Visit to a university group that develops piezoionic film sensors for food picking. They need a test rig: a soft two-finger pneumatic hand with one of their film sensors in it, on a four-axis desktop arm. We expect to build ten a year.

**The work**
- Their test fruit is a dummy tomato, 70 mm across and 80 g. The hand must carry up to 100 g.
- No finger may press harder than 3 N, even if the control fails. The fingers must open to 90 mm so that they pass over the fruit.
- One finger carries the sensor under its gripping face, active over at least 45 mm. The other has none, for comparison. The film gives millivolts when bent. They want to hook their own instruments to its leads without tools.
- Surfaces that touch fruit must suit food contact.

**The arm**
- It picks from the bench top, out to 280 mm from its upright axis, over a half circle.
- The hand stays upright everywhere and turns 90° either way about its own axis.
- A 90° swing with fruit takes 2.5 s at most.

**The place**
- A dry laboratory bench at room temperature, with people beside the arm.
- The foot is bolted down with M6 bolts and may cover 180 × 220 mm, not counting plugs and the stop button. One person carries the rig, so the arm with its hand stays under 5 kg.
- Supply is 12 V, 45 W in normal running. A PC commands it over USB.

**Safety**
- A latching stop button stands within reach.
- After a stop or a power cut the hand must keep its fruit, and the arm may sink no faster than 250 mm/s.

# The design

## What the fruit and the bench ask for

Hand and fruit together are taken as 2.5 N on the tool axis. A 100 g fruit weighs 0.98 N. If the fingertips lean 32° in under it, each finger needs 0.98 / (2 × sin 32°) = 0.93 N, even without friction. The window for grip force is therefore 0.93 to 3 N.

With the fruit on the bench, the wrist pivot stands about 170 mm up. The arm must reach 280 mm at that height.

## Choices that shape the rig

| Question | Chosen | Alternative | Why the alternative loses |
|---|---|---|---|
| Finger at rest | Curved round the fruit, opened by vacuum | Straight, curled by pressure | It spends pressure on bending itself, and a leak opens the hand |
| Elbow drive | Second gearmotor on the shoulder axis, with crank and push rod | Gearmotor at the elbow | 433 g at 135 mm adds 0.57 N·m to the shoulder and moves more mass near people |
| Upright hand | Two levelling rods | Wrist motor | One more motor, driver and lead, and the hand tilts when power goes |
| Amplifier | On the forearm | In the base | Millivolt leads would run past three stepper motors |

The curved finger has a price: it suits one fruit size best, and the pump must also draw.

## Fingers that rest in their grip

Each finger is 89.8 mm long from its socket and leaves it 20° outward. It curves inward through 52° in all. At rest the tips are 50 mm apart; straight, they are 122 mm apart.

Ten ribs and the root block each hold a chamber. A fabric layer in the sole cannot stretch, so pressure curls the finger. At 45 kPa the air pushes on a 16.4 × 13.2 mm wall with 9.7 N, 10.9 mm from the fabric, which gives 0.106 N·m. Over 58 mm from the first gap to the fruit this is about 1.8 N. A relief valve at 55 kPa caps it at about 2.2 N.

Vacuum draws the ribs together and opens the finger. I estimate −35 kPa for a straight finger, against the pump's −60 kPa. A groove 3 mm wide leads from the channel up to the inlet, so the first chamber cannot shut it off.

## A film that bends but hardly stretches

The five sensor layers are 0.1 mm each and lie directly against the fabric. The stack's middle is 0.5 mm from the fabric's, so a 45 mm radius strains it by 0.5 / 45 = 1.1 %. At the outer face it would be 1.75 / 45 = 3.9 %. The electrodes overlap for 53 mm. The leads climb to the wrist, where two crocodile clips on the amplifier's wires take them.

## Arm geometry and torque

The links are 135 and 147 mm, and the tool axis lies 61 mm ahead of the wrist. Pins and control keep the angle between the links within about 35 to 145°, so the push rod keeps a lever of at least 45 × sin 35° = 26 mm. At 145° the shoulder-to-wrist distance is 269 mm. With fruit at bench level the reach is √(269² − 32²) + 61 = 328 mm.

The levelling levers are 43.5 mm long and set 40° above level. The front rod meets its lever at 30 to 130°, so about 22 mm of lever remains at worst and the rod carries about 12 N.

Because the hand only translates, its weight loads the motors as if it hung at the wrist pivot. I estimate 0.2 kg for the wrist, 0.25 kg for the forearm and 0.35 kg for the rear arm.

| Axis | Needed | Available |
|---|---|---|
| Shoulder | 6.9 N × 135 mm + 0.23 = 1.2 N·m | 2.8 rated, 3.6 peak |
| Elbow | 4.5 N × 147 mm + 0.18 = 0.84 N·m | 2.8 rated, 3.6 peak |
| Base | 0.066 kg·m² × 3.5 rad/s² = 0.23 N·m | 1.4 rated, 1.9 peak, through 90 : 18 teeth |
| Tool | Turns a light hand about its own axis | 0.3 rated, 1.0 peak |

At full reach about 2.1 N·m tips the turret. Two 25 × 37 × 7 bearings, 23 mm apart between centres, take it with 91 N each, against a static rating of about 2.6 kN. Spacers of equal length between the rings keep the lock nut's force off the balls.

The two gearmotors must share one axis. Dowels in holes reamed right across the turret floor locate both side cheeks. Each gearhead seat is bored in the same set-up as its cheek's dowel holes.

## Making ten a year

Only the silicone pieces need moulds. The rest suits sheet cutting, general machining and printing.

| Pieces | Material | Process and what it asks |
|---|---|---|
| Chamber bodies, soles, skins | Silicone | Moulded; the dividers between ribs fan out, so they sit on a comb drawn sideways |
| Strain limiters, gel carrier | Fabric | Cut flat |
| Electrodes, barriers | PET film | Cut flat; electrodes dipped in nanotube ink |
| Sockets, caps, bracket | PETG | Filament printing, solid |
| Shells, covers, bridge, amplifier box | PA12 | Nylon powder printing |
| Arm plates, rods, cranks, cheeks, deck | Aluminium 6061-T6 | Laser-cut; related seats bored in one set-up |
| Tool holder, servo cradle, turret floor, manifold | Aluminium 6061-T6 | Milled |
| Spindle, hubs, posts, spacers | Aluminium 6061-T6 | Turned |
| Stem, servo shaft | Aluminium 7075-T6 | Turned |
| Base wheel, pinion | Aluminium 7075-T6, stainless steel 303 | Hobbed |
| Pins; small sleeves | Stainless steel 303; brass C360 | Turned |
| Chassis | Aluminium 5052-H32 | Laser-cut, bent once |

Motors, servo, bearings, pump, valves, coupling, switches and connectors are bought.

## Air and wires through a turning base

One 4 mm tube and five leads pass up the spindle's 17 mm bore. The tube climbs the rear arm to a Y fitting on the forearm, and a tube goes to each finger. The amplifier's cable hangs outside and needs a loop on the bench to follow the turret.

## Stopping without dropping

The stop button cuts motors, servo, pump and valves. Both valves then shut the air in, so the grip stays. Two relays short the windings of the shoulder and elbow motors, which resist with about 1.9 N·m per rad/s. At full reach the joints turn at about 0.55 and 0.43 rad/s, so the hand sinks at about 130 mm/s before gear friction helps. There are no brakes, and the arm must be homed again.

## Assembly and service

1. Equip the chassis with board, pump and manifold. Fit the deck with spindle and base drive.
2. Build the turret from the near cheek across to the far one, with both arm links between them.
3. Fit cradle and servo, thread and plug in the leads, then close shells and covers.
4. Clamp the finished hand in the coupling.

For service the base shells slide out from under the turret after two screws each. The hand comes off at one coupling screw, once its two air tubes and the sensor's clips are released.

## Check against the brief

| Target | Verdict |
|---|---|
| 70 mm fruit, 100 g | Met by calculation: 1.8 N against 0.93 N; sideways hold to be tested |
| 3 N at most | Met by calculation on the test fruit: about 2.2 N at relief pressure; the valve is to be tested at full pump flow, as 74 kPa would give 3 N. Missed nearer the root: an object less than 43 mm from the first gap could feel more than 3 N. Before release the fingers must be redesigned to keep within 3 N along their whole length; a weaker relief valve alone won't do. The model doesn't have this redesign yet: it still shows the present fingers |
| 90 mm opening | To be tested; 122 mm if straight |
| Sensor active over 45 mm, one finger only | Met: 53 mm |
| Leads reached without tools | Met: crocodile clips |
| Food contact | Food-grade silicone is specified; the finished faces are to be tested |
| 280 mm reach, half circle | Met: 328 mm, ±90° |
| Pick from the bench top | To be tested; the soft tips may brush the bench as they close; if they drag, the hand must close higher |
| Hand upright, turns ±90° | Upright: met by the two rods. Turn: the servo's 180° leaves nothing to spare, so its travel must be measured and a wider one fitted if short; the slack of tubes and leads at both ends is to be tested |
| 90° in 2.5 s | 1.8 s by calculation, at 60°/s with 0.3 s ramps; to be tested with fruit, which then pulls sideways with about 0.12 N |
| Foot 180 × 220 mm, M6 bolts | Met: 158 × 190 mm |
| Under 5 kg | Met by estimate: about 3.8 kg |
| 12 V, 45 W | To be tested; the drive rail peaks at 3.8 A, or 46 W, without the controller. If normal running exceeds 45 W, the motor drivers' current must come down |
| USB | Socket and controller are in the model; the command software isn't, and is to be tested |
| Stop button in reach | Met: latching, in its own box on the bench, 206 mm from the arm's axis |
| People beside the arm | Not shown: the links can pinch. A risk assessment must settle guards and motor current before release |
| Fruit kept after a stop | To be tested for leaks: 100 g needs 45 × 0.93 / 1.8 = 23 kPa in the fingers; if that is lost, the valves must be tighter |
| Sinks below 250 mm/s | To be tested; about 130 mm/s calculated |

Two weak spots remain. The flat gripping faces hold a smooth fruit sideways with only about 0.2 N, by estimate, so the base must start gently. If the swing still loses fruit, the faces must be hollowed. The opening depends on soft rubber: at a modulus of 1.0 MPa instead of 0.6, the pump would only just straighten the fingers. The specified 30 Shore A can be that stiff; should they open less than 90 mm, a softer grade is needed.

design.py (build123d, millimetres) builds the pieces and their assembly, and ends with product, the parts list, where each made piece names the folder of its shop programs. Its other words: bodies: what moves as one, the first standing still; joins: how the copies of a body hold; joints: a tree, each at 0 in the pose drawn; loops: pins that close a linkage; couples: gears, screws, belts and cables; cables: drawn only; order: each copy with the way it comes from, and how far; show: about six seconds of the product at work; stands: false if it is held, hung or bolted down; mounted: what a wall, door or bench holds; yearly: how many are made in a year; spec: the ratings, loads, sizes and flows of such a product; drives: what moves each axis; tools: tool points with their payload. Part 1 of 3:

FILE: design.py
"""Soft two-finger pneumatic hand with a piezoionic film sensor, on its four-axis desktop arm."""

import functools
import math

from build123d import *


# ---------------------------------------------------------------- axes and pose
SHOULDER_Z, REAR_L, FORE_L = 138, 135, 147
SHOULDER_RANGE, ELBOW_RANGE = (0, 85), (-10, 90)  # from upright, and below level
LINK_RANGE = (35, 145)  # between rear arm and forearm
TOOL_X = 61  # wrist pivot to tool axis
DIP, YAW = 4.5, 45  # forearm below level, hand turned on its stem
LEVER, LEVER_ANGLE = 43.5, 40  # arms of the two levelling parallelograms
CRANK_L = 45  # arms of the parallelogram that drives the forearm
HAND_DROP = 50  # wrist pivot down to the top of the bracket
EDGE = 0.3  # lead-in on bores and pins
PITCH = {2: 0.4, 2.5: 0.45, 3: 0.5, 4: 0.7, 5: 0.8}
CLEAR = {2: 2.4, 2.5: 2.9, 3: 3.4, 4: 4.5, 5: 5.5}
SUNK_HEAD = 2.24  # ISO 10642, times the thread
B685, B686, B688, B6805 = (5, 11, 5), (6, 13, 5), (8, 16, 5), (25, 37, 7)  # bore, outside, width
FLANGES = {B685: (12.5, 1), B686: (15, 1.1), B688: (18, 1.1)}  # of the outer rings: diameter, width
TIGHT, FLANGE_PLAY, SEAT_EDGE = 0.015, 0.3, 0.2  # bearing seats are so much under size; room round a flange; lead-in under it
DOWEL_D, DOWEL_PRESS, DOWEL_SLIP = 4, 3.98, 4.02  # a dowel, the hole that grips it and the hole that slides over it
DOWEL_SLOT_L = 5  # the base wheel is centred by its bore, so its dowel lies in a radial slot and only clocks it
STOP_D, STOP_PRESS, OVERRUN = 6, 5.98, 2.5  # a stop pin, its hole, and the degrees past a range at which it meets its link
WASHER, WIDE_WASHER = (3.2, 7, 0.5), (4.3, 12, 1)  # ISO 7089 M3, ISO 7093 M4
PILOT_HOLE = 1.7  # for 2.2 tapping screws in nylon
SNUG, PUSH_FIT = 0.02, 0.04  # play of a pilot in its bore; grip of a plastic seat

# ---------------------------------------------------------------- fingers
# s runs along the gripping face from the socket's mouth, t from that face toward the ribs.
SPLAY, CURL = 20, 32
MOUTH = (30.5, -31)
STRAIGHT, R_UPPER, R_LOWER, TIP_RUN = 17, 85, 45, 18
KNEE_1 = STRAIGHT + R_UPPER * math.radians(SPLAY)
KNEE_2 = KNEE_1 + R_LOWER * math.radians(CURL)
FINGER_END = KNEE_2 + TIP_RUN
BODY_W, SOLE_W, SKIN_T, SOLE_T, DEPTH, RIB_R = 22, 26, 1.5, 6, 22, 1.5
GAPS, FIRST_GAP, RIB_PITCH, GAP_FOOT, GAP_MOUTH, GAP_FLOOR = 11, 9, 7.2, 1.2, 2.4, 12
TIP_HIGH, TIP_KNUCKLE, TIP_SLOPE, TIP_LOW = 20, 17.5, 9, 8
CHAMBER_T, CHAMBER_W, ROOF, CHANNEL_W, CHANNEL_H = 2.6, 16.4, 2.8, 3, 1.2
ROOT_L, ROOT_W, ROOT_T, INLET_D, SQUEEZE = 15.5, 14, 11, 3.5, 1
ROOT_AXIS = (SOLE_T + DEPTH) / 2
LIMITER_W, LIMITER_T, LIMITER_FROM, LIMITER_TO = 18, 0.5, 2, FINGER_END - 9
TAIL = 14  # sole and skin of the sensing finger run this far up beside the socket
STRIP_W, STRIP_FROM, STRIP_TO, STRIP_STEP, STRIP_R = 8, -8, 52, -1.5, 1.5
BARRIER_RIM, SEAL_W, BED_PLAY = 2.5, 1.8, 0.1  # the barriers are sealed to each other all round the strip
GEL_RIM = 0.5  # the gel stands out all round the front electrode, so that the electrodes cannot touch
FILM_T = 0.1
CONTACT_D, CONTACT_T, CONTACT_HOLE, CONTACTS = 3, 0.3, 3.1, ((-5, -1.5), (1.5, 1.5))
HEAD_TO, HEAD_W, HEAD_SKIN, WIRE_D = 4, 8, 0.5, 0.5  # potted room in the skin for contacts and leads

# ---------------------------------------------------------------- sockets, bracket, stem, fruit
SOCKET_W, SOCKET_L, FLANGE_T, EAR_Y, EAR_R = 24, 21, 4, 15, 4
CAP_T, CAP_SCREW_Y, CAP_SCREW_S = 3, 9, -9
TOOTH_S, TOOTH_L, TOOTH_H = -4, 2.4, 1.2  # the cap locks into a groove of the root
CAP_SEAT = ROOT_AXIS - ROOT_T / 2 + SQUEEZE
TUBE_D, TUBE_HOLE, LEAD_HOLE, LEAD_X = 4, 5.5, 3.5, 24
BRACKET_L, BRACKET_W, BRACKET_FLAT, RECESS_DEEP = 88, 38, 23, 1.5
RECESS = ((8.5, 0), (39, 0), (39, -1.2), (12, -7.2))
STEM_D, STEM_L, STEM_BODY, STEM_UP = 5, 18, 9, 5.5
STEM_IN, STEM_FLATS, STEM_THREAD = 8, 6.5, (4, 8.5)
FRUIT_Z, FRUIT_CORE, FRUIT_PRESS = -91, 6.5, 0.2

# ---------------------------------------------------------------- wrist, measured from its pivot
HOLDER_W, HOLDER_FRONT, HOLDER_LOW, HOLDER_R, HOLDER_EAR = 26, 41.5, -13, 9.5, 8.2
FORK_W, FORK_FLOOR, FORK_SINK, FORK_SINK_D = 12, 15, 1, 8
FORK_PLAY = 0.2  # the rod's inner ring and its two spacers are so much narrower than the fork
TANG_W, TANG_H, TANG_L, TANG_Z, TANG_R, TANG_PLAY = 16, 9, 16, -2.5, 3, 0.1
POCKET_L, POCKET_R, CRADLE_R, SERVO_THREAD = TANG_L + 1, 2.7, 2.7, 8
WING_X = 31
CAP_PIN_HEAD, CAP_PIN_T, CAP_PIN_D, CAP_PIN_L, CAP_PIN_THREAD = 12.5, 1.5, B685[0] - 0.01, HOLDER_W - FORK_SINK - 0.1, (3, 9)
CRADLE_W, CRADLE_END, CRADLE_TOP, CRADLE_FLOOR, CRADLE_WALL, CRADLE_LIP, CRADLE_LIP_T = 20, 100.5, 13, 5, 3.5, 8.7, 4
SERVO_X, SERVO_HOLES, SERVO_HOLE_D, SERVO_EAR = TOOL_X + 10, (48, 10), 4.5, 2.5  # standard servo, 40 x 20
HORN_Z, HORN_D, HORN_PCD = -3, 19, 13
SHAFT_FLANGE, SHAFT_END, SHAFT_D = 4, -25.5, B686[0] - 0.01
SHAFT_RECESS, SHAFT_SCREW_SEAT = (6.2, 2), (4.2, 2.2)  # diameter and depth
COUPLING_D, COUPLING_L, COUPLING_TOP, COUPLING_SCREW = 18, 25, -13.5, (6.5, 5.5)

# ---------------------------------------------------------------- forearm, measured from the elbow
FORE_T, FORE_GAP, FORE_LOW, FORE_TOP, ELBOW_R, TAIL_R = 4, 30, -1.5, 52, 13, 7
NOSE, NOSE_R, NOSE_TOP, BACK_TOP = (FORE_L - 3.5, 5.5), 16.5, FORE_L - 10.5, 29
WINDOW = ((26, 15.5), (87, 15.5), (80, 27), (26, 27))
TIE, TIE_D = (FORE_L - 45, 3.2), 6
BRIDGE_FROM, BRIDGE_TO, BRIDGE_T, RAIL_W, RAIL_H = 35, 92, 2.5, 7, 10
BRIDGE_SCREWS, WYE_X, WYE_PAD = ((42, 46.5), (85, 46.5)), 66, 4.5
ROD_T, ROD_W, ROD_R, COLLAR_T, COLLAR_D = 5, 8, 8, 0.5, 6.8
LEAD_D, LEAD_Y, LEAD_CLIPS = 3, -11.5, (40, 88)  # the servo's lead on the bridge
LEAD_SOCKET_X, LEAD_SOCKET, LEAD_PLUG, LEAD_PLUG_IN = 57, (16, 4, 10), (14, 2.6, 8), 8  # its connector, on edge
BUSH_BORE, BUSH_EDGE, BUSH_L = 3.1, 0.2, COLLAR_T + ROD_T - 0.2  # short of the bearing's face, so that the screw clamps the ring
BELL_T, BELL_R, BELL_EAR = 5, 12, 9.5
BOX_AT, BOX_L, BOX_H, BOX_D, BOX_WALL = (FORE_L - 33.7, 23.6), 50, 30, 14, 1.5
BOX_EAR, BOX_HOLES = (8.5, 11, 2), 57
BOX_PORT, BOX_WIRES_X = (-15.5, 1), 2
AMP_WIRES = (BOX_WIRES_X, -6, 4.2)  # x, y and pitch of the two soldered wires
AMP_SIZE, AMP_Z, AMP_HOLES, BOARD_T = (45, 25), 4.5, ((-18.5, -8.8), (18.5, 8.8)), 1.6

# ---------------------------------------------------------------- rear arm, turret and base
REAR_T, REAR_GAP, SHOULDER_R, REAR_TOP_R = 5, 40, 18, 14
SPACER_D, SPACERS, DUCT_FROM, DUCT_TO, DUCT_WALL, DUCT_BACK = 10, (50, 88), 34, 100, 2, 8
DUCT_SCREW, DUCT_BOSS = (sum(SPACERS) / 2, 0), 7
HUB_D, HUB_L, HUB_PILOT, HUB_NOSE, HUB_NOSE_L, HUB_PCD, HUB_THREAD, CRANK_R = 28, 10, 13, 10, 5, 21, 4, 15
KEY_W, KEY_L, KEY_FROM, KEY_SEAT, KEYWAY_TO = 2, 12, 12.5, 2.8, 5.1  # DIN 6885; seat and keyway from the axis
OUTPUT_L, OUTPUT_COLLAR = 25, (10, 2.5)  # a gearhead's shaft and its shoulder, from the mounting face
CHEEK_T, CHEEK_GAP, CHEEK_LOW, CHEEK_HIGH, CHEEK_FOOT, CHEEK_CROWN = 5, 54, -51, 38, 65, 39
GEARHEAD_PILOT, GEARHEAD_PCD, CABLE_HOLE, CABLE_HOLE_D = 22, 28, (0, -30), 12
SHOULDER_SWITCH, ELBOW_SWITCH, SWITCH_D, SWITCH_PITCH, SWITCH_L = (-5, 26.5), (-27.5, -5), 5, 0.5, 26
SHOULDER_STOP_AT, ELBOW_STOP_AT, LINK_STOPS_AT = 28, 40, (19, 21)  # along rear arm and crank, and along crank and forearm's tail
SENSE_GAP = 0.5  # set on the thread of a home switch, which senses aluminium within 1 mm
COVER_D, COVER_WALL, COVER_DRAW, COVER_R = 68, 2.2, 5, 6
COVER_SCREWS = ((-38, -38), (38, -38), (-31, 13), (31, 13))
FLOOR_Z, FLOOR_T, FLOOR_L, FLOOR_SCREWS, FLOOR_THREAD = 88, 8, 120, (-51, -30, 30, 51), 8
FLOOR_DOWELS = (-41, 41)
SPINDLE_END, SPINDLE_BORE, NECK_D, TABLE_D, TABLE_PCD, SPIGOT_D, SPIGOT_L = 24.5, 17, 28.5, 53, 44, 24, 2
NUT_PITCH, RELIEF_Z, RELIEF_L, RELIEF_D = 1.5, 33.5, 3, 22.6  # M25 x 1.5
TAB_T, TAB_SLOT_W, TAB_SLOT_L, TAB_SLOT_FLOOR, TAB_SLOT_R = 1.25, 6, 9.5, 9.9, 1.7  # MB5 tab washer and its slot in the thread
MODULE, WHEEL_TEETH, PINION_TEETH, GEAR_Z, GEAR_T, BACKLASH = 1, 90, 18, 73, 8, 0.04
PINION_HUB, PINION_HUB_L, PINION_BORE = 14, 8, 5
MOTOR_X = MODULE * (WHEEL_TEETH + PINION_TEETH) / 2
NEMA_HOLES, NEMA_PILOT, NEMA_THREAD = 31, 22, 4.5  # NEMA 17 face
STOP_R, STOP_ANGLE, BASE_HOME = 38, 79, 88  # the base's switch sees the stop pin at one end of the range, so homing always runs one way
HOUSING_D, HOUSING_FLANGE, HOUSING_FLANGE_T, HOUSING_PCD, HOUSING_LIP, RETAINER_T = 44, 60, 3.75, 52, 34, 2
BEARING_LOW, BEARING_HIGH, LIP_T, NUT_COLLAR_L = 38, 61, 3, 4.5
DECK_Z, DECK_T, DECK_SIZE, POST_XY, POST_D, ACCESS_D = 59, 5, 148, 66, 10, 5
SIDE_POST = (0, 67)  # stands forward of its corner, so that the controller slides out sideways
BASE, SHELL_TOP, SHELL_WALL, SHELL_R, SHELL_SCREWS, SHELL_SEAM = 158, 86, 2.5, 12, (52, 64), 0.4
CHASSIS_T, CHASSIS_W, BENCH_HOLES, BENCH_D, PANEL_W, PANEL_H = 3, 190, (120, 174), 6.6, 92, 56  # M6 bench bolts
PANEL_Z, PANEL_PLAY, PANEL_PORTS = 38, 0.2, {"sensor": (-38, 8), "supply": (-16, 8), "stop": (11, 12), "usb": (36, 12)}
STOP_BOX_AT, STOP_BOX, STOP_GLAND = (-160, 130), (68, 68, 54), (20, 22)  # on the bench, clear of turret and plugs; height and length of its gland
CONTROL_X, CONTROL_Z, CONTROL_SIZE, CONTROL_HOLES, STANDOFF_D = -42, 8, (64, 118), (54, 108), 4.2
PUMP_AT, PUMP_HOLES, PUMP_AXIS, PUMP_BARBS = (27, -54), 36, 15, 12
MANIFOLD_AT, MANIFOLD_SIZE, MANIFOLD_SCREWS = (13, 50), (38, 22, 17), ((-12, 6.5), (12, 6.5))
GALLERY_Y, GALLERY_Z, GALLERY_D, PORTS_X, VACUUM_X, PORT_DEEP = -3, 9, 3, (-14, -3), 5, 5.5  # M5 ports
NANO_AT, USB_MOUTH = (-20, 10), (-20, 34, 6.5)  # the microcontroller module and its socket
# Sockets on the controller: series, poles, x, y, turn. Those for the arm's five leads stand at its two ends, under the deck's edge
# Only leads of one pin-out share a kind of plug: PH for those on 5 V, XH for those on 12 V, VH for the whole current.
SOCKETS = {
    "supply": ("VH", 2, -24, -19.5, 90), "stop": ("VH", 3, -13, -44, 0), "sensor": ("PH", 4, -26, -43.5, 90),
    "base motor": ("XH", 4, 27, 27, 90), "shoulder motor": ("XH", 4, -8, -54.5, 0), "elbow motor": ("XH", 4, 4, 54.5, 180),
    "base switch": ("XH", 3, -12, -20, 90), "shoulder switch": ("XH", 3, 5, -54.5, 0), "elbow switch": ("XH", 3, 17, 54.5, 180),
    "servo": ("PH", 3, 17, -54.5, 0), "pressure": ("PH", 3, 27, 41.5, 90),
    "pump": ("XH", 2, 27, -44, 90), "fill valve": ("XH", 2, 19.5, 43, 90), "vacuum valve": ("XH", 2, 19.5, 33, 90),
}
JST = {"PH": (2, 3.9, 4.5, 6), "XH": (2.5, 4.9, 5.75, 7), "VH": (3.96, 3.9, 8.5, 9.4)}  # pitch, length past the end pins, width, height
JST_KINDS = {("VH", 2): "VH", ("VH", 3): "VH3", ("XH", 2): "XH2", ("XH", 3): "XH3", ("XH", 4): "XH4", ("PH", 3): "PH3", ("PH", 4): "PH"}

UP = (Align.CENTER, Align.CENTER, Align.MIN)
DOWN = (Align.CENTER, Align.CENTER, Align.MAX)
OVER = Rot(180, 0, 0)


def polar(radius, angle):
    return radius * math.cos(math.radians(angle)), radius * math.sin(math.radians(angle))


def circle_of(pcd, count, start=0):
    return [polar(pcd / 2, start + 360 * k / count) for k in range(count)]


def corners(length, width):
    return [(i * length / 2, j * width / 2) for i in (-1, 1) for j in (-1, 1)]


def beside_link(root, tip, length, along, angle, way):
    """Centre of a stop pin that touches the flank of a tapered link, on its left or right."""
    slope = math.asin((root - tip) / length)
    off = (root + STOP_D / 2 - along * math.sin(slope)) / math.cos(slope)
    return polar(math.hypot(along, off), angle + way * (OVERRUN + math.degrees(math.atan2(off, along))))


SHOULDER_STOPS = [beside_link(SHOULDER_R, REAR_TOP_R, REAR_L, SHOULDER_STOP_AT, 90 - end, way) for end, way in zip(SHOULDER_RANGE, (1, -1))]
ELBOW_STOP = beside_link(CRANK_R, TAIL_R, CRANK_L, ELBOW_STOP_AT, 180 - ELBOW_RANGE[0], 1)
# In the far arm plate, one pin meets the crank as the forearm drops, the other the forearm's tail as the arm stretches
LINK_STOPS = [beside_link(CRANK_R, TAIL_R, CRANK_L, LINK_STOPS_AT[0], LINK_RANGE[0], -1), tuple(Vector(REAR_L, 0) + Vector(beside_link(ELBOW_R, TAIL_R, CRANK_L, LINK_STOPS_AT[1], LINK_RANGE[1], 1)))[:2]]
FRONT_LEVER, BACK_LEVER = polar(LEVER, LEVER_ANGLE), polar(LEVER, 180 - LEVER_ANGLE)
HUB_THREADS, HUB_SCREWS, CRANK_SCREWS = circle_of(HUB_PCD, 3, 60), circle_of(HUB_PCD, 3, 30), circle_of(HUB_PCD, 3)
GEARHEAD_SCREWS = circle_of(GEARHEAD_PCD, 4, 45)
TABLE_SCREWS, WHEEL_SCREWS, TABLE_DOWEL = circle_of(TABLE_PCD, 4, 22.5), circle_of(TABLE_PCD, 4, 67.5), polar(TABLE_PCD / 2, 0)
HOUSING_SCREWS = circle_of(HOUSING_PCD, 4, 45)
DECK_STOPS, BASE_SWITCH = [polar(STOP_R, way * STOP_ANGLE) for way in (1, -1)], polar(STOP_R, 180 + BASE_HOME)
MOTOR_SCREWS = [(MOTOR_X + x, y) for x, y in corners(NEMA_HOLES, NEMA_HOLES)]
POSTS = [(-POST_XY, -POST_XY), SIDE_POST, (POST_XY, -POST_XY), (POST_XY, POST_XY)]
SHELL_BOSSES = corners(2 * SHELL_SCREWS[0], 2 * SHELL_SCREWS[1])
STANDOFFS = [(CONTROL_X + x, y) for x, y in corners(*CONTROL_HOLES)]
PUMP_SCREWS = [(PUMP_AT[0] - 12, PUMP_AT[1] + way * PUMP_HOLES / 2) for way in (1, -1)]
MANIFOLD_BOLTS = [(MANIFOLD_AT[0] + x, MANIFOLD_AT[1] + y) for x, y in MANIFOLD_SCREWS]
BOX_SCREWS = [(BOX_AT[0] + way * BOX_HOLES / 2, BOX_AT[1]) for way in (1, -1)]
CHEEK_SCREWS, CHEEK_DOWELS = ([(x, FLOOR_Z + FLOOR_T / 2 - SHOULDER_Z) for x in row] for row in (FLOOR_SCREWS, FLOOR_DOWELS))
SPACER_SCREWS = [(x, 0) for x in SPACERS]
SERVO_SCREWS = [(SERVO_X + x, y) for x, y in corners(*SERVO_HOLES)]
HORN_SCREWS = circle_of(HORN_PCD, 4, 45)
DECK_TOP, TABLE_Z = DECK_Z + DECK_T, GEAR_Z + GEAR_T
BEARING_TOP, HOUSING_TOP = BEARING_HIGH + B6805[2], DECK_TOP + HOUSING_FLANGE_T  # the upper ring stands proud of the housing, so that the retainer clamps it
BELL_Y = ROD_T / 2 + COLLAR_T  # the bell crank's far face, from the middle plane

# Bars with a thread in each end: diameter, length, thread, its depth, far thread if another
POST = (POST_D, DECK_Z - CHASSIS_T, 4, 10)
ARM_SPACER = (SPACER_D, REAR_GAP, 4, 9)
ROD_POST = (12, CHEEK_GAP / 2 - BELL_Y, 4, 8.5, 3)
FOREARM_TIE = (TIE_D, FORE_GAP, 2, 7)
WRIST_PIN = (B686[0], FORE_GAP, 3, 8)
ELBOW_PIN = (B688[0], REAR_GAP + 2 * REAR_T - 0.6, 5, 10)  # short, so that its screws clamp rings, sleeves and plates

# Sleeves that set the bearings' rings apart: bore, outside, length
SLIP, WRIST_SLEEVE_D, ELBOW_SLEEVE_D = 0.1, 8, 10.5
FORK_SPACER = (B685[0] + SLIP, COLLAR_D, (FORK_W - FORK_PLAY - ROD_T) / 2)
WRIST_SLEEVE = (B686[0] + SLIP, WRIST_SLEEVE_D, HOLDER_W - 2 * B686[2])
WRIST_SHIM = (B686[0] + SLIP, WRIST_SLEEVE_D, (FORE_GAP - HOLDER_W) / 2)
ELBOW_SHIM = (B688[0] + SLIP, ELBOW_SLEEVE_D, REAR_GAP / 2 - FORE_GAP / 2 - FORE_T)
SHORT_ELBOW_SLEEVE = (B688[0] + SLIP, ELBOW_SLEEVE_D, FORE_GAP / 2 - BELL_Y - BELL_T)
LONG_ELBOW_SLEEVE = (B688[0] + SLIP, ELBOW_SLEEVE_D, FORE_GAP / 2 + BELL_Y)
BEARING_SPACER = (HOUSING_LIP, B6805[1] - SLIP, BEARING_HIGH - BEARING_LOW - B6805[2])
INNER_SPACER = (B6805[0] + SLIP, NECK_D, BEARING_SPACER[2])  # takes the lock nut's force past the balls
HUB_SPACER = (B688[0] + SLIP, HUB_NOSE, CHEEK_GAP / 2 + CHEEK_T - OUTPUT_COLLAR[1] - REAR_GAP / 2 - HUB_NOSE_L)
NUT_COLLAR = (B6805[0] + SLIP, NECK_D, NUT_COLLAR_L)


# ================================================================ features that many pieces share
def places(z, points, over=False):
    """Places on a flat face; over: the face looks down."""
    return [Pos(x, y, z) * (OVER if over else Rot()) for x, y in points]


def on_face(z, points, over=False):
    return Locations(*places(z, points, over))


@functools.cache
def tapped(d, depth):
    """A blind thread below z = 0, with the drilled room under it."""
    core, floor = (d - PITCH[d]) / 2, -depth - 3 * PITCH[d]
    with BuildPart() as hole:
        with BuildSketch(Plane.XZ):
            Polygon((0, 0), (0, floor - 0.6 * core), (core, floor), (core, -depth), (d / 2, -depth), (d / 2, 0), align=None)
        revolve()
    return hole.part


def sunk_hole(d):
    """Seat of an ISO 10642 screw."""
    CounterSinkHole(CLEAR[d] / 2, SUNK_HEAD * d / 2, counter_sink_angle=90)


def seat_hole(d):
    """A reamed bore with its lead-in."""
    CounterSinkHole(d / 2, d / 2 + EDGE, counter_sink_angle=90)


def flanged_seat(face, bearing):
    """The bore for a flanged bearing, whose flange stops on a step and lies flush with the face."""
    across, wide = FLANGES[bearing]
    with face:
        Cylinder((across + FLANGE_PLAY) / 2, wide, align=DOWN, mode=Mode.SUBTRACT)
        with Locations((0, 0, -wide)):
            CounterSinkHole((bearing[1] - TIGHT) / 2, bearing[1] / 2 + SEAT_EDGE, bearing[2], counter_sink_angle=90)


def link_outline(a, ra, b, rb):
    """Two circles and their outer tangents."""
    heading = math.degrees(math.atan2(b[1] - a[1], b[0] - a[0]))
    spread = math.degrees(math.acos((ra - rb) / math.dist(a, b)))
    rim = lambda centre, r, turn: Vector(centre) + Vector(polar(r, heading + turn))
    with BuildSketch() as outline:
        with BuildLine():
            ThreePointArc(rim(a, ra, spread), rim(a, ra, 180), rim(a, ra, -spread))
            Line(rim(a, ra, -spread), rim(b, rb, -spread))
            ThreePointArc(rim(b, rb, -spread), rim(b, rb, 0), rim(b, rb, spread))
            Line(rim(b, rb, spread), rim(a, ra, spread))
        make_face()
    return outline.sketch


def corner_at(sketch, *points):
    return [sketch.vertices().sort_by_distance((x, y, 0))[0] for x, y in points]


def sleeve(bore, outside, length):
    with BuildPart() as ring:
        Cylinder(outside / 2, length, align=UP)
        Hole(bore / 2)
    return ring.part


def tapped_bar(outside, length, thread, depth, far_thread=None):
    """A round bar with a thread in each end."""
    with BuildPart() as bar:
        Cylinder(outside / 2, length, align=UP)
        chamfer(bar.edges().filter_by(GeomType.CIRCLE), EDGE)
        with Locations(OVER):
            add(tapped(thread, depth), mode=Mode.SUBTRACT)
        with Locations((0, 0, length)):
            add(tapped(far_thread or thread, depth), mode=Mode.SUBTRACT)
    return bar.part


# ================================================================ fingers
def lean(s):
    """Degrees by which the finger points outward at s."""
    return SPLAY - math.degrees(min(max(s - STRAIGHT, 0), KNEE_1 - STRAIGHT) / R_UPPER + min(max(s - KNEE_1, 0), KNEE_2 - KNEE_1) / R_LOWER)


def spine(s, t=0):
    """x and z of a point of the finger: a straight, two arcs and a straight."""
    root, knee, here = (math.radians(a) for a in (SPLAY, lean(min(s, KNEE_1)), lean(s)))
    first, last = min(s, STRAIGHT), max(s - KNEE_2, 0)
    x = MOUTH[0] + first * math.sin(root) + R_UPPER * (math.cos(knee) - math.cos(root)) + R_LOWER * (math.cos(here) - math.cos(knee))
    z = MOUTH[1] - first * math.cos(root) + R_UPPER * (math.sin(knee) - math.sin(root)) + R_LOWER * (math.sin(here) - math.sin(knee))
    return x + last * math.sin(here) + t * math.cos(here), z - last * math.cos(here) + t * math.sin(here)


def station(s, t=0, y=0):
    """The finger's frame at s: x toward the ribs, z toward the root."""
    x, z = spine(s, t)
    return Pos(x, y, z) * Rot(0, -lean(s), 0)


def across(s, t=0, y=0):
    """The same place, with z toward the ribs and y toward the root."""
    return station(s, t, y) * Plane.YZ.location


def gap_station(k):
    """s of gap k: the gaps are evenly spaced along the back."""
    run, s = k * RIB_PITCH, FIRST_GAP
    for end, stretch in ((STRAIGHT, 1), (KNEE_1, 1 + DEPTH / R_UPPER), (KNEE_2, 1 + DEPTH / R_LOWER), (FINGER_END, 1)):
        step = min(run / stretch, end - s)
        run, s = run - step * stretch, s + step
    return s


def band(s0, s1, t0, t1):
    """Side view of a layer of the finger."""
    cuts = [s0, *(s for s in (STRAIGHT, KNEE_1, KNEE_2) if s0 < s < s1), s1]
    with BuildSketch(Plane.XZ) as sketch:
        with BuildLine():
            for t in (t0, t1):
                for a, b in zip(cuts, cuts[1:]):
                    if lean(a) - lean(b) < 1e-6:
                        Line(spine(a, t), spine(b, t))
                    else:
                        ThreePointArc(spine(a, t), spine((a + b) / 2, t), spine(b, t))
            for s in (s0, s1):
                Line(spine(s, t0), spine(s, t1))
        make_face()
    return sketch.sketch


def end_corners(s, width, radius):
    """What rounding takes off a layer that ends at s."""
    with BuildSketch(across(s)) as sketch:
        with Locations((0, (radius - 1) / 2)):
            Rectangle(width + 2, radius + 1)
        with Locations((0, 2 * radius)):
            if 2 * radius < width:
                RectangleRounded(width, 4 * radius, radius, mode=Mode.SUBTRACT)
            else:
                SlotOverall(4 * radius, width, rotation=90, mode=Mode.SUBTRACT)
    return sketch.sketch


@functools.cache
def finger_air():
    """An inlet chamber, one chamber in each rib, and the channel that joins them"""
    with BuildPart() as air:
        extrude(band(FIRST_GAP / 2, gap_station(GAPS - 1.5), SOLE_T - 1, SOLE_T + CHANNEL_H), CHANNEL_W / 2, both=True)
        with BuildSketch(*(across(s, SOLE_T - 1) for s in (FIRST_GAP / 2, *(gap_station(k + 0.5) for k in range(GAPS - 1))))):
            RectangleRounded(CHAMBER_W, CHAMBER_T, 1)
        extrude(amount=DEPTH - ROOF - SOLE_T + 1)
        with BuildSketch(across(FIRST_GAP / 2, SOLE_T - 1)):  # a groove leads the channel up to the inlet, which so stays open when vacuum draws the first chamber shut
            with Locations((0, CHAMBER_T / 2 + CHANNEL_H - CHANNEL_W / 2)):
                Circle(CHANNEL_W / 2)
        extrude(amount=ROOT_AXIS - SOLE_T + 1)
    return air.part


def rib_gaps():
    with BuildSketch(*(station(gap_station(k)) * Plane.XZ.location for k in range(GAPS))) as gaps:
        add(link_outline((GAP_FLOOR + GAP_FOOT / 2, 0), GAP_FOOT / 2, (DEPTH + 1, 0), GAP_MOUTH / 2))
    return gaps.sketch


def make_chamber_body(pierced=True):
    end, last = FINGER_END - (SOLE_W - BODY_W) / 2, gap_station(GAPS - 1)
    with BuildPart() as body:
        extrude(band(0, last, SOLE_T, DEPTH), BODY_W / 2, both=True)
        back = lambda edge: any(math.dist((edge.position_at(0.5).X, edge.position_at(0.5).Z), spine(s, DEPTH)) < 0.1 for s in (STRAIGHT / 2, (STRAIGHT + KNEE_1) / 2, (KNEE_1 + last) / 2))
        fillet(body.edges().filter_by(back), RIB_R)
        extrude(band(last, end, SOLE_T, TIP_HIGH), BODY_W / 2, both=True)
        with BuildSketch(Plane.XZ):  # the tip block slopes down to the sole
            Polygon(spine(last + 1, TIP_HIGH + 1), spine(last + 1, TIP_HIGH - 0.5), spine(end - TIP_SLOPE, TIP_KNUCKLE), spine(end + 0.5, TIP_LOW), spine(end + 0.5, DEPTH + 6), align=None)
        extrude(amount=BODY_W, both=True, mode=Mode.SUBTRACT)
        extrude(end_corners(end, BODY_W, BODY_W / 2), DEPTH, mode=Mode.SUBTRACT)
        extrude(rib_gaps(), BODY_W, both=True, mode=Mode.SUBTRACT)
        with Locations(station(0, ROOT_AXIS)):
            Box(ROOT_T, ROOT_W, ROOT_L, align=UP)
        with Locations(station(TOOTH_S, CAP_SEAT + TOOTH_H)):
            Box(DEPTH, BODY_W, TOOTH_L, align=(Align.MAX, Align.CENTER, Align.CENTER), mode=Mode.SUBTRACT)
        if pierced:
            with Locations(station(FIRST_GAP / 2, ROOT_AXIS)):
                Cylinder(INLET_D / 2, ROOT_L + FIRST_GAP, align=UP, mode=Mode.SUBTRACT)
        add(finger_air(), mode=Mode.SUBTRACT)
    return body.part


LIMITER = (LIMITER_FROM, LIMITER_TO, SKIN_T, LIMITER_T, LIMITER_W, 3)  # from, to, t, thickness, width, end radius
BACK_BARRIER = (STRIP_FROM - BARRIER_RIM, STRIP_TO + BARRIER_RIM, SKIN_T - FILM_T, FILM_T, STRIP_W + 2 * BARRIER_RIM, 0)
BACK_ELECTRODE = (STRIP_FROM, STRIP_TO, SKIN_T - 2 * FILM_T, FILM_T, STRIP_W, STRIP_R)
ION_GEL = (STRIP_STEP, STRIP_TO + GEL_RIM, SKIN_T - 3 * FILM_T, FILM_T, STRIP_W + 2 * GEL_RIM, STRIP_R + GEL_RIM)
FRONT_ELECTRODE = (STRIP_STEP + GEL_RIM, STRIP_TO, SKIN_T - 4 * FILM_T, FILM_T, STRIP_W, STRIP_R)
EDGE_SEAL = (*BACK_BARRIER[:2], FRONT_ELECTRODE[2], 3 * FILM_T, *BACK_BARRIER[4:])
FRONT_BARRIER = (*BACK_BARRIER[:2], SKIN_T - 5 * FILM_T, FILM_T, *BACK_BARRIER[4:])
CONTACT_PLACES = [across(s, layer[2] - CONTACT_T, y) for (s, y), layer in zip(CONTACTS, (BACK_ELECTRODE, FRONT_ELECTRODE))]
WIRE_T = HEAD_SKIN + WIRE_D / 2


def film(s0, s1, t, thickness, width, radius):
    with BuildPart() as layer:
        extrude(band(s0, s1, t, t + thickness), width / 2, both=True)
        if radius:
            extrude(end_corners(s1, width, radius), SOLE_T, mode=Mode.SUBTRACT)
    return layer.part


def make_strain_limiter():
    return film(*LIMITER)


def make_back_barrier():
    return film(*BACK_BARRIER)


def make_back_electrode():
    return film(*BACK_ELECTRODE)


def make_ion_gel():
    return film(*ION_GEL)


def make_front_electrode():
    return film(*FRONT_ELECTRODE)


def make_edge_seal():
    """A bead of sealant all round the three active layers, pressed to their thickness between the barriers"""
    s0, s1, _, _, width, _ = EDGE_SEAL
    with BuildPart() as seal:
        add(film(*EDGE_SEAL))
        extrude(band(s0 + SEAL_W, s1 - SEAL_W, 0, SOLE_T), width / 2 - SEAL_W, both=True, mode=Mode.SUBTRACT)
    return seal.part


def make_front_barrier():
    with BuildPart() as barrier:
        add(film(*FRONT_BARRIER))
        with Locations(*CONTACT_PLACES):
            Cylinder(CONTACT_HOLE / 2, SKIN_T, mode=Mode.SUBTRACT)
    return barrier.part


def make_contact():
    with BuildPart() as contact:
        Cylinder(CONTACT_D / 2, CONTACT_T, align=UP)
    return contact.part


def make_sole(tail=0):
    """The flat wall of the chambers, cast over the strain limiter."""
    with BuildPart() as sole:
        extrude(band(-tail, FINGER_END, SKIN_T, SOLE_T), SOLE_W / 2, both=True)
        extrude(end_corners(FINGER_END, SOLE_W, SOLE_W / 2), DEPTH, mode=Mode.SUBTRACT)
        add(make_strain_limiter(), mode=Mode.SUBTRACT)
    return sole.part


def make_sensor_sole():
    return make_sole(TAIL)


def make_skin(tail=0):
    with BuildPart() as skin:
        extrude(band(-tail, FINGER_END, 0, SKIN_T), SOLE_W / 2, both=True)
        extrude(end_corners(FINGER_END, SOLE_W, SOLE_W / 2), DEPTH, both=True, mode=Mode.SUBTRACT)
    return skin.part


def make_sensor_skin():
    s0, s1, t, _, width, _ = FRONT_BARRIER
    with BuildPart() as skin:
        add(make_skin(TAIL))
        extrude(band(s0 - BED_PLAY, s1 + BED_PLAY, t, SKIN_T + 1), width / 2 + BED_PLAY, both=True, mode=Mode.SUBTRACT)
        extrude(band(-TAIL - 1, HEAD_TO, HEAD_SKIN, SKIN_T + 1), HEAD_W / 2, both=True, mode=Mode.SUBTRACT)
    return skin.part


def make_potting():
    """Fills the room round contacts and leads, which are cast into it, up to the end of the tail."""
    with BuildPart() as potting:
        extrude(band(-TAIL, HEAD_TO, HEAD_SKIN, SKIN_T), HEAD_W / 2, both=True)
        extrude(band(FRONT_BARRIER[0], HEAD_TO + 1, FRONT_BARRIER[2], SOLE_T), HEAD_W, both=True, mode=Mode.SUBTRACT)
        with Locations(*CONTACT_PLACES):
            add(make_contact(), mode=Mode.SUBTRACT)
    return potting.part


# ================================================================ sockets, bracket, stem
def make_socket():
    """Holds a finger's root. It stands on its flange; x runs toward the ribs from the root's axis."""
    inner, outer, seat = SOLE_T - ROOT_AXIS + 0.3, DEPTH - ROOT_AXIS, CAP_SEAT - ROOT_AXIS
    with BuildPart() as socket:
        with BuildSketch():
            with Locations(((inner + outer) / 2, 0)):
                RectangleRounded(outer - inner, SOCKET_W, RIB_R)
        extrude(amount=SOCKET_L)
        with BuildSketch():
            SlotCenterToCenter(2 * EAR_Y, 2 * EAR_R, rotation=90)
        extrude(amount=FLANGE_T)
        with Locations((seat, 0, FLANGE_T)):  # seat of the cap
            Box(DEPTH, SOCKET_W, SOCKET_L, align=(Align.MAX, Align.CENTER, Align.MIN), mode=Mode.SUBTRACT)
        with Locations((0, 0, FLANGE_T)):
            Box(ROOT_T, ROOT_W - SQUEEZE / 2, SOCKET_L, align=UP, mode=Mode.SUBTRACT)
        Hole(TUBE_HOLE / 2)
        with Locations((0, EAR_Y), (0, -EAR_Y)):
            Hole(CLEAR[3] / 2)
        with Locations(*(Pos(seat, y, SOCKET_L + CAP_SCREW_S) * Rot(0, -90, 0) for y in (CAP_SCREW_Y, -CAP_SCREW_Y))):
            Cylinder(0.9, 9.5, align=DOWN, mode=Mode.SUBTRACT)  # for tapping screws
    return socket.part


def make_socket_cap():
    """Closes the socket and squeezes the root by a millimetre"""
    length = SOCKET_L - FLANGE_T - 0.3
    with BuildPart() as cap:
        with Locations((0, length / 2 + CAP_SCREW_S)):
            Box(SOCKET_W, length, CAP_T, align=UP)
        with Locations((0, CAP_SCREW_S - TOOTH_S)):
            Box(ROOT_W - SQUEEZE, TOOTH_L, TOOTH_H, align=DOWN)
        with on_face(CAP_T, ((CAP_SCREW_Y, 0), (-CAP_SCREW_Y, 0))):
            CounterBoreHole(1.25, 2.25, 2)
    return cap.part


def underside(x):
    """Height of the bracket's sloped underside, which is square to the finger's root."""
    x0, z0 = spine(-SOCKET_L, ROOT_AXIS)
    return z0 + (x - x0) * math.tan(math.radians(SPLAY))


def make_bracket():
    with BuildPart() as bracket:
        with BuildSketch(Plane.XZ):
            Polygon((0, 0), (0, underside(BRACKET_FLAT)), (BRACKET_FLAT, underside(BRACKET_FLAT)), (BRACKET_L / 2, underside(BRACKET_L / 2)), (BRACKET_L / 2, 0), align=None)
        extrude(amount=BRACKET_W / 2, both=True)
        with BuildSketch(Plane.XZ.offset(BRACKET_W / 2), Plane.XZ.offset(-BRACKET_W / 2)):
            Polygon(*reversed(RECESS), align=None)
        extrude(amount=RECESS_DEEP, both=True, mode=Mode.SUBTRACT)
        with Locations(station(-SOCKET_L, ROOT_AXIS)):
            Cylinder(TUBE_HOLE / 2, 30, mode=Mode.SUBTRACT)
        with Locations(*(station(-SOCKET_L, ROOT_AXIS, y) for y in (EAR_Y, -EAR_Y))):
            Cylinder(2, 5, align=UP, mode=Mode.SUBTRACT)  # M3 heat-set inserts
        with Locations((LEAD_X, 0)):
            Hole(LEAD_HOLE / 2)
        mirror(about=Plane.YZ)
        with BuildSketch():  # a push fit on the stem's flats, which turn the bracket
            Circle((STEM_BODY - PUSH_FIT) / 2)
            Rectangle(STEM_BODY + 1, STEM_FLATS - PUSH_FIT, mode=Mode.INTERSECT)
        extrude(amount=-STEM_IN, mode=Mode.SUBTRACT)
        with Locations((0, 0, -STEM_IN)):  # the washer is screwed hard on the stem's end, so the print bears no preload
            Cylinder(WIDE_WASHER[1] / 2 + 0.3, STEM_IN, align=DOWN, mode=Mode.SUBTRACT)
    return bracket.part


def make_stem():
    with BuildPart() as stem:
        Cylinder(STEM_BODY / 2, STEM_IN + STEM_UP, align=UP)
        Cylinder(STEM_D / 2, STEM_IN + STEM_UP + STEM_L, align=UP)
        chamfer(stem.edges().group_by(Axis.Z)[0] + stem.edges().group_by(Axis.Z)[-1], EDGE)
        with Locations(OVER):
            add(tapped(*STEM_THREAD), mode=Mode.SUBTRACT)
        with Locations(*((0, way * (STEM_FLATS / 2 + 1), 0) for way in (1, -1))):
            Box(STEM_BODY, 2, STEM_IN, align=UP, mode=Mode.SUBTRACT)
    return stem.part


# ================================================================ wrist
def make_servo_shaft():
    """The servo's own bearings set its height; it slides in the cradle's bearing, which takes the side loads. z = 0 lies on the horn."""
    with BuildPart() as shaft:
        Cylinder(HORN_D / 2, SHAFT_FLANGE, align=DOWN)
        Cylinder(SHAFT_D / 2, HORN_Z - SHAFT_END, align=DOWN)
        chamfer(shaft.edges().group_by(Axis.Z)[0], EDGE)
        Cylinder(SHAFT_RECESS[0] / 2, SHAFT_RECESS[1], align=DOWN, mode=Mode.SUBTRACT)  # room for the horn's screw
        with on_face(-SHAFT_FLANGE, HORN_SCREWS, over=True):
            CounterBoreHole(CLEAR[2] / 2, SHAFT_SCREW_SEAT[0] / 2, SHAFT_SCREW_SEAT[1])
    return shaft.part


def cradle_outline():
    a, b, floor, lip = HOLDER_FRONT, CRADLE_END, HOLDER_LOW + CRADLE_FLOOR, CRADLE_TOP - CRADLE_LIP_T
    inside = [(b - CRADLE_WALL, lip), (b - CRADLE_WALL, floor), (a + CRADLE_WALL, floor), (a + CRADLE_WALL, lip)]
    with BuildSketch() as outline:
        Polygon((a, HOLDER_LOW), (b, HOLDER_LOW), (b, CRADLE_TOP), (b - CRADLE_LIP, CRADLE_TOP), (b - CRADLE_LIP, lip), *inside, (a + CRADLE_LIP, lip), (a + CRADLE_LIP, CRADLE_TOP), (a, CRADLE_TOP), align=None)
        fillet(corner_at(outline, *inside), CRADLE_R)
    return outline.sketch


def tang_outline(play, radius):
    with BuildSketch() as outline:
        with Locations((0, TANG_Z)):
            RectangleRounded(TANG_W - play, TANG_H - play, radius)
    return outline.sketch


def make_servo_cradle():
    with BuildPart() as cradle:
        with BuildSketch(Plane.XZ):
            add(cradle_outline())
        extrude(amount=CRADLE_W / 2, both=True)
        with BuildSketch(Plane.YZ.offset(HOLDER_FRONT)):
            add(tang_outline(TANG_PLAY, TANG_R))
        extrude(amount=-TANG_L)
        chamfer(cradle.edges().group_by(Axis.X)[0], EDGE)
        flanged_seat(on_face(HOLDER_LOW + CRADLE_FLOOR, [(TOOL_X, 0)]), B686)
        with on_face(CRADLE_TOP, SERVO_SCREWS):
            Cylinder(1.5, SERVO_THREAD, align=DOWN, mode=Mode.SUBTRACT)
    return cradle.part


def holder_outline():
    with BuildSketch() as outline:
        add(link_outline((0, 0), HOLDER_R, (HOLDER_FRONT - HOLDER_EAR, FRONT_LEVER[1]), HOLDER_EAR))
        Polygon((0, 0), polar(HOLDER_R, 220), (1, HOLDER_LOW), (HOLDER_FRONT, HOLDER_LOW), (HOLDER_FRONT, FRONT_LEVER[1]), FRONT_LEVER, align=None)
    return outline.sketch


def make_tool_holder():
    with BuildPart() as holder:
        with BuildSketch(Plane.XZ):
            add(holder_outline())
        extrude(amount=HOLDER_W / 2, both=True)
        with Locations((0, 0, FORK_FLOOR)):  # fork for the levelling rod
            Box(4 * LEVER, FORK_W, LEVER, align=UP, mode=Mode.SUBTRACT)
        flanged_seat(Locations(*(Pos(0, way * HOLDER_W / 2, 0) * Rot(-way * 90, 0, 0) for way in (1, -1))), B686)
        with Locations(Rot(90, 0, 0)):
            Cylinder((B686[1] - TIGHT) / 2, HOLDER_W, mode=Mode.SUBTRACT)
        with Locations(Pos(FRONT_LEVER[0], -HOLDER_W / 2, FRONT_LEVER[1]) * Rot(90, 0, 0)):
            seat_hole(B685[0])
        with Locations(Pos(FRONT_LEVER[0], HOLDER_W / 2, FRONT_LEVER[1]) * Rot(-90, 0, 0)):
            Cylinder(FORK_SINK_D / 2, FORK_SINK, align=DOWN, mode=Mode.SUBTRACT)
        with BuildSketch(Plane.YZ.offset(HOLDER_FRONT)):
            add(tang_outline(0, POCKET_R))
        extrude(amount=-POCKET_L, mode=Mode.SUBTRACT)
        with Locations((WING_X, 0, HOLDER_LOW)):
            Cylinder(1.5, TANG_Z - HOLDER_LOW, align=UP, mode=Mode.SUBTRACT)
    return holder.part


def make_cap_pin():
    with BuildPart() as pin:
        Cylinder(CAP_PIN_HEAD / 2, CAP_PIN_T, align=UP)
        Cylinder(CAP_PIN_D / 2, CAP_PIN_L, align=DOWN)
        chamfer(pin.edges().group_by(Axis.Z)[0] + pin.edges().group_by(Axis.Z)[-1], EDGE)
        with on_face(-CAP_PIN_L, [(0, 0)], over=True):
            add(tapped(*CAP_PIN_THREAD), mode=Mode.SUBTRACT)
    return pin.part


def make_fork_spacer():
    return sleeve(*FORK_SPACER)


def make_wrist_pin():
    return tapped_bar(*WRIST_PIN)


def make_wrist_sleeve():
    return sleeve(*WRIST_SLEEVE)


def make_wrist_shim():
    return sleeve(*WRIST_SHIM)


# ================================================================ forearm and rods
def forearm_plate(near):
    """The near plate carries the amplifier box, the far one has the tail for the push rod."""
    with BuildPart() as plate:
        with BuildSketch() as outline:
            Polygon((0, FORE_LOW), (NOSE[0], FORE_LOW), Vector(NOSE) + Vector(polar(NOSE_R, 29)), (NOSE_TOP, FORE_TOP), (BACK_TOP, FORE_TOP), polar(ELBOW_R, 137), align=None)
            with Locations(NOSE):
                Circle(NOSE_R)
            if near:
                Circle(ELBOW_R)
            else:
                add(link_outline((0, 0), ELBOW_R, (-CRANK_L, 0), TAIL_R))
            fillet(corner_at(outline, (NOSE[0] - NOSE_R, FORE_LOW), (ELBOW_R, FORE_LOW)), 12)
            fillet(corner_at(outline, (NOSE_TOP, FORE_TOP), (BACK_TOP, FORE_TOP)), 8)
            Polygon(*WINDOW, align=None, mode=Mode.SUBTRACT)
            fillet(corner_at(outline, *WINDOW), 2.5)
        extrude(amount=FORE_T)
        outer = lambda *points: on_face(FORE_T if near else 0, points, over=not near)
        with outer((0, 0)):
            seat_hole(B688[0])
        with outer((FORE_L, 0)):
            sunk_hole(3)
        with outer(TIE, *BRIDGE_SCREWS):
            Hole(CLEAR[2] / 2)
        with outer(*(BOX_SCREWS if near else [(-CRANK_L, 0)])):
            Hole(1 if near else 1.5)
    return plate.part


def make_near_forearm_plate():
    return forearm_plate(True)


def make_far_forearm_plate():
    return forearm_plate(False)


def make_forearm_tie():
    return tapped_bar(*FOREARM_TIE)


def make_bridge():
    """Closes the top of the forearm and carries the Y fitting and the servo's lead"""
    middle, length = (BRIDGE_FROM + BRIDGE_TO) / 2, BRIDGE_TO - BRIDGE_FROM
    with BuildPart() as bridge:
        with Locations((middle, 0)):
            Box(length, FORE_GAP, RAIL_H, align=DOWN)
        fillet(bridge.edges().filter_by(Axis.Y).group_by(Axis.Z)[-1], 2)
        with Locations((middle, 0, -BRIDGE_T)):
            Box(length, FORE_GAP - 2 * RAIL_W, RAIL_H, align=DOWN, mode=Mode.SUBTRACT)
        with Locations(*(Pos(x, 0, z - FORE_TOP) * Rot(90, 0, 0) for x, z in BRIDGE_SCREWS)):
            Hole(PILOT_HOLE / 2)
        with Locations((WYE_X, 0)):
            Cylinder(4.5, WYE_PAD, align=UP)
            Hole(PILOT_HOLE / 2)
        with BuildSketch(*(Plane.YZ.offset(x) for x in LEAD_CLIPS)):  # the lead snaps into two clips
            with Locations((LEAD_Y, 0)):
                Rectangle(2 * LEAD_D, LEAD_D + 1, align=(Align.CENTER, Align.MIN))
            with Locations((LEAD_Y, LEAD_D / 2 + 0.2)):
                Circle(LEAD_D / 2 + 0.1, mode=Mode.SUBTRACT)
                Rectangle(0.8 * LEAD_D, LEAD_D, align=(Align.CENTER, Align.MIN), mode=Mode.SUBTRACT)
        extrude(amount=2, both=True)
        with Locations((LEAD_SOCKET_X, LEAD_Y)):  # the lead's socket is pushed into an eye
            Box(LEAD_SOCKET[0] / 2, LEAD_SOCKET[1] + 3, LEAD_SOCKET[2] + 1.5, align=UP)
            Box(LEAD_SOCKET[0], LEAD_SOCKET[1] - PUSH_FIT, LEAD_SOCKET[2] - PUSH_FIT, align=UP, mode=Mode.SUBTRACT)
    return bridge.part


def rod(length):
    with BuildPart() as bar:
        with BuildSketch() as outline:
            Rectangle(length, ROD_W, align=(Align.MIN, Align.CENTER))
            with Locations((0, 0), (length, 0)):
                Circle(ROD_R)
            fillet(corner_at(outline, *((x, y) for x in (ROD_R, length - ROD_R) for y in (ROD_W / 2, -ROD_W / 2))), 8)
        extrude(amount=ROD_T)
        flanged_seat(on_face(ROD_T, ((0, 0), (length, 0))), B685)
    return bar.part


def make_levelling_rod():
    return rod(FORE_L)


def make_rear_rod():
    return rod(REAR_L)


def make_pivot_bush():
    """Sits in a rod's bearing; its collar keeps the outer ring off the lever"""
    with BuildPart() as bush:
        Cylinder(COLLAR_D / 2, COLLAR_T, align=UP)
        Cylinder(B685[0] / 2, BUSH_L, align=UP)
        chamfer(bush.edges().group_by(Axis.Z)[-1], BUSH_EDGE)
        Hole(BUSH_BORE / 2)
    return bush.part


def make_bell_crank():
    with BuildPart() as crank:
        with BuildSketch() as outline:
            for end in (FRONT_LEVER, BACK_LEVER):
                add(link_outline((0, 0), BELL_R, end, BELL_EAR))
            fillet(corner_at(outline, (0, BELL_R + 3)), 10)
        extrude(amount=BELL_T)
        flanged_seat(on_face(BELL_T, [(0, 0)]), B688)
        with Locations(FRONT_LEVER, BACK_LEVER):
            Hole(1.5)
    return crank.part

def make_elbow_pin():
    return tapped_bar(*ELBOW_PIN)


def make_elbow_shim():
    return sleeve(*ELBOW_SHIM)


def make_short_elbow_sleeve():
    return sleeve(*SHORT_ELBOW_SLEEVE)


def make_long_elbow_sleeve():
    return sleeve(*LONG_ELBOW_SLEEVE)


# ================================================================ amplifier box
def make_amplifier_box():
    with BuildPart() as box:
        with BuildSketch():
            RectangleRounded(BOX_L, BOX_H, 1.5)
        extrude(amount=BOX_D)
        fillet(box.edges().group_by(Axis.Z)[-1], 0.8)
        with BuildSketch():
            RectangleRounded(BOX_L + 2 * BOX_EAR[0], BOX_EAR[1], 3)
        extrude(amount=BOX_EAR[2])
        Box(BOX_L - 2 * BOX_WALL, BOX_H - 2 * BOX_WALL, BOX_D - BOX_WALL, align=UP, mode=Mode.SUBTRACT)
        with on_face(AMP_Z + BOARD_T, AMP_HOLES):
            Cylinder(2.4, BOX_D - BOX_WALL - AMP_Z - BOARD_T, align=UP)
            Cylinder(PILOT_HOLE / 2, BOX_D - BOX_WALL - AMP_Z - BOARD_T, align=UP, mode=Mode.SUBTRACT)
        with on_face(BOX_D, [BOX_PORT]):
            Box(5.5, 11.5, BOX_WALL, align=DOWN, mode=Mode.SUBTRACT)
        with BuildSketch(Plane.XZ.offset(BOX_H / 2)):
            with Locations((BOX_WIRES_X, BOX_D - 4.5)):
                SlotOverall(5.5, 2.4)
        extrude(amount=-BOX_WALL, mode=Mode.SUBTRACT)
        with Locations((BOX_HOLES / 2, 0), (-BOX_HOLES / 2, 0)):
            Hole(CLEAR[2] / 2)
    return box.part


def make_box_lid():
    """Closes the back of the box and presses the board onto its posts"""
    with BuildPart() as lid:
        Box(BOX_L - 2 * BOX_WALL - 0.5, BOX_H - 2 * BOX_WALL - 0.5, BOX_WALL, align=UP)
        with Locations(*AMP_HOLES):
            Cylinder(3.3, AMP_Z, align=UP)
        with on_face(0, AMP_HOLES, over=True):
            CounterBoreHole(1.25, 2.3, 2.2)
    return lid.part


def bare_board(size, holes, d):
    with BuildPart() as board:
        Box(*size, BOARD_T, align=UP)
        with Locations(*holes):
            Hole(d / 2)
    return board.part


def make_amplifier_board():
    return bare_board(AMP_SIZE, AMP_HOLES, 2.2)


def make_controller_board():
    with BuildPart() as board:
        add(bare_board(CONTROL_SIZE, corners(*CONTROL_HOLES), 3.2))
        for series, poles, x, y, turn in (SOCKETS["supply"], SOCKETS["stop"]):
            with Locations(Pos(x, y) * Rot(0, 0, turn)):
                with GridLocations(JST[series][0], 0, poles, 1):
                    Hole(0.85)  # the posts of the two power sockets
    return board.part


# ================================================================ rear arm and shoulder
FAR_PLATE_STOPS = [(x, -y) for x, y in LINK_STOPS]  # that plate is turned over


def rear_plate(near):
    """The near plate is driven by its hub, the far one runs on the crank's shaft"""
    with BuildPart() as plate:
        extrude(link_outline((0, 0), SHOULDER_R, (REAR_L, 0), REAR_TOP_R), REAR_T)
        flanged_seat(on_face(REAR_T, [(REAR_L, 0)] if near else [(REAR_L, 0), (0, 0)]), B688)
        with on_face(REAR_T, SPACER_SCREWS):
            sunk_hole(4)
        with Locations(DUCT_SCREW):
            Hole(CLEAR[2] / 2)
        if near:
            with on_face(REAR_T, [(0, 0)]):
                seat_hole(HUB_PILOT)
            with on_face(REAR_T, HUB_SCREWS):
                sunk_hole(3)
        else:
            with on_face(REAR_T, FAR_PLATE_STOPS):
                seat_hole(STOP_PRESS)
    return plate.part


def make_near_arm_plate():
    return rear_plate(True)


def make_far_arm_plate():
    return rear_plate(False)


def make_arm_spacer():
    return tapped_bar(*ARM_SPACER)


def make_arm_cover():
    """Front of the rear arm and duct for tube and lead; it slides over the spacers from the front"""
    front = lambda x: -SHOULDER_R + (SHOULDER_R - REAR_TOP_R) * x / REAR_L
    side = REAR_GAP / 2 - 0.1
    with BuildPart() as cover:
        with BuildSketch():
            Polygon((DUCT_FROM, front(DUCT_FROM)), (DUCT_TO, front(DUCT_TO)), (DUCT_TO, DUCT_BACK), (DUCT_FROM, DUCT_BACK), align=None)
        extrude(amount=side, both=True)
        with BuildSketch():
            Polygon((0, front(0) + DUCT_WALL), (REAR_L, front(REAR_L) + DUCT_WALL), (REAR_L, SHOULDER_R), (0, SHOULDER_R), align=None)
        extrude(amount=REAR_GAP / 2 - DUCT_WALL, both=True, mode=Mode.SUBTRACT)
        with BuildSketch():
            with Locations(*((x, DUCT_BACK) for x in SPACERS)):
                SlotCenterToCenter(2 * DUCT_BACK, SPACER_D + 0.5, rotation=90)
        extrude(amount=REAR_GAP, both=True, mode=Mode.SUBTRACT)
        with Locations(*places(side, [DUCT_SCREW]), *places(-side, [DUCT_SCREW], over=True)):
            Cylinder(3, DUCT_BOSS, align=DOWN)
        with Locations(DUCT_SCREW):
            Hole(PILOT_HOLE / 2)
    return cover.part


HUB_SET_SCREW = Pos(HUB_D / 2, 0, -HUB_L / 2) * Rot(0, 90, 0)


def make_drive_hub():
    """Keyed to a gearmotor's 8 mm shaft; the set screw bears on the key, and the nose stops on a spacer or an inner ring"""
    with BuildPart() as hub:
        Cylinder(HUB_D / 2, HUB_L, align=DOWN)
        Cylinder((HUB_PILOT - SNUG) / 2, FORE_T, align=UP)
        chamfer(hub.edges().group_by(Axis.Z)[0] + hub.edges().group_by(Axis.Z)[-1], EDGE)
        Cylinder(HUB_NOSE / 2, HUB_NOSE_L, align=UP)
        with Locations((0, 0, HUB_NOSE_L)):
            seat_hole(B688[0])
        Box(KEYWAY_TO, KEY_W, 2 * HUB_L, align=(Align.MIN, Align.CENTER, Align.CENTER), mode=Mode.SUBTRACT)
        with Locations(*HUB_THREADS):
            Hole(1.5)
        with Locations(HUB_SET_SCREW):
            Cylinder(HUB_THREAD / 2, HUB_D / 2, align=DOWN, mode=Mode.SUBTRACT)
    return hub.part


def make_hub_spacer():
    return sleeve(*HUB_SPACER)


def make_crank():
    with BuildPart() as crank:
        extrude(link_outline((0, 0), CRANK_R, (CRANK_L, 0), TAIL_R), FORE_T)
        with on_face(FORE_T, [(0, 0)]):
            seat_hole(HUB_PILOT)
        with on_face(FORE_T, CRANK_SCREWS):
            sunk_hole(3)
        with Locations((CRANK_L, 0)):
            Hole(1.5)
    return crank.part


def make_rod_post():
    return tapped_bar(*ROD_POST)


# ================================================================ turret
def turret_outline(draw=0):
    """Side view about the shoulder axis; draw: taken off the top and the slopes."""
    with BuildSketch() as outline:
        Polygon((draw - CHEEK_FOOT, CHEEK_LOW), (CHEEK_FOOT - draw, CHEEK_LOW), (CHEEK_CROWN - draw, CHEEK_HIGH - draw), (draw - CHEEK_CROWN, CHEEK_HIGH - draw), align=None)
        fillet(outline.vertices(), 4)
    return outline.sketch


def cheek(near):
    with BuildPart() as plate:
        extrude(turret_outline(), CHEEK_T)
        outer = lambda *points: on_face(CHEEK_T if near else 0, points, over=not near)
        inner = lambda *points: on_face(0 if near else CHEEK_T, points, over=near)
        with outer((0, 0)):
            seat_hole(GEARHEAD_PILOT)
        with inner(*GEARHEAD_SCREWS):
            sunk_hole(3)
        with outer(*CHEEK_SCREWS):
            sunk_hole(3)
        with inner(*CHEEK_DOWELS):
            seat_hole(DOWEL_SLIP)
        with outer(*COVER_SCREWS):
            Hole(1.5)
        with outer(CABLE_HOLE):
            seat_hole(CABLE_HOLE_D)
        with outer(SHOULDER_SWITCH if near else ELBOW_SWITCH):
            Hole(SWITCH_D / 2)
        with inner(*(SHOULDER_STOPS if near else [ELBOW_STOP])):
            seat_hole(STOP_PRESS)
        if near:
            with outer(BACK_LEVER):
                sunk_hole(4)
    return plate.part


def make_near_cheek():
    return cheek(True)


def make_far_cheek():
    return cheek(False)
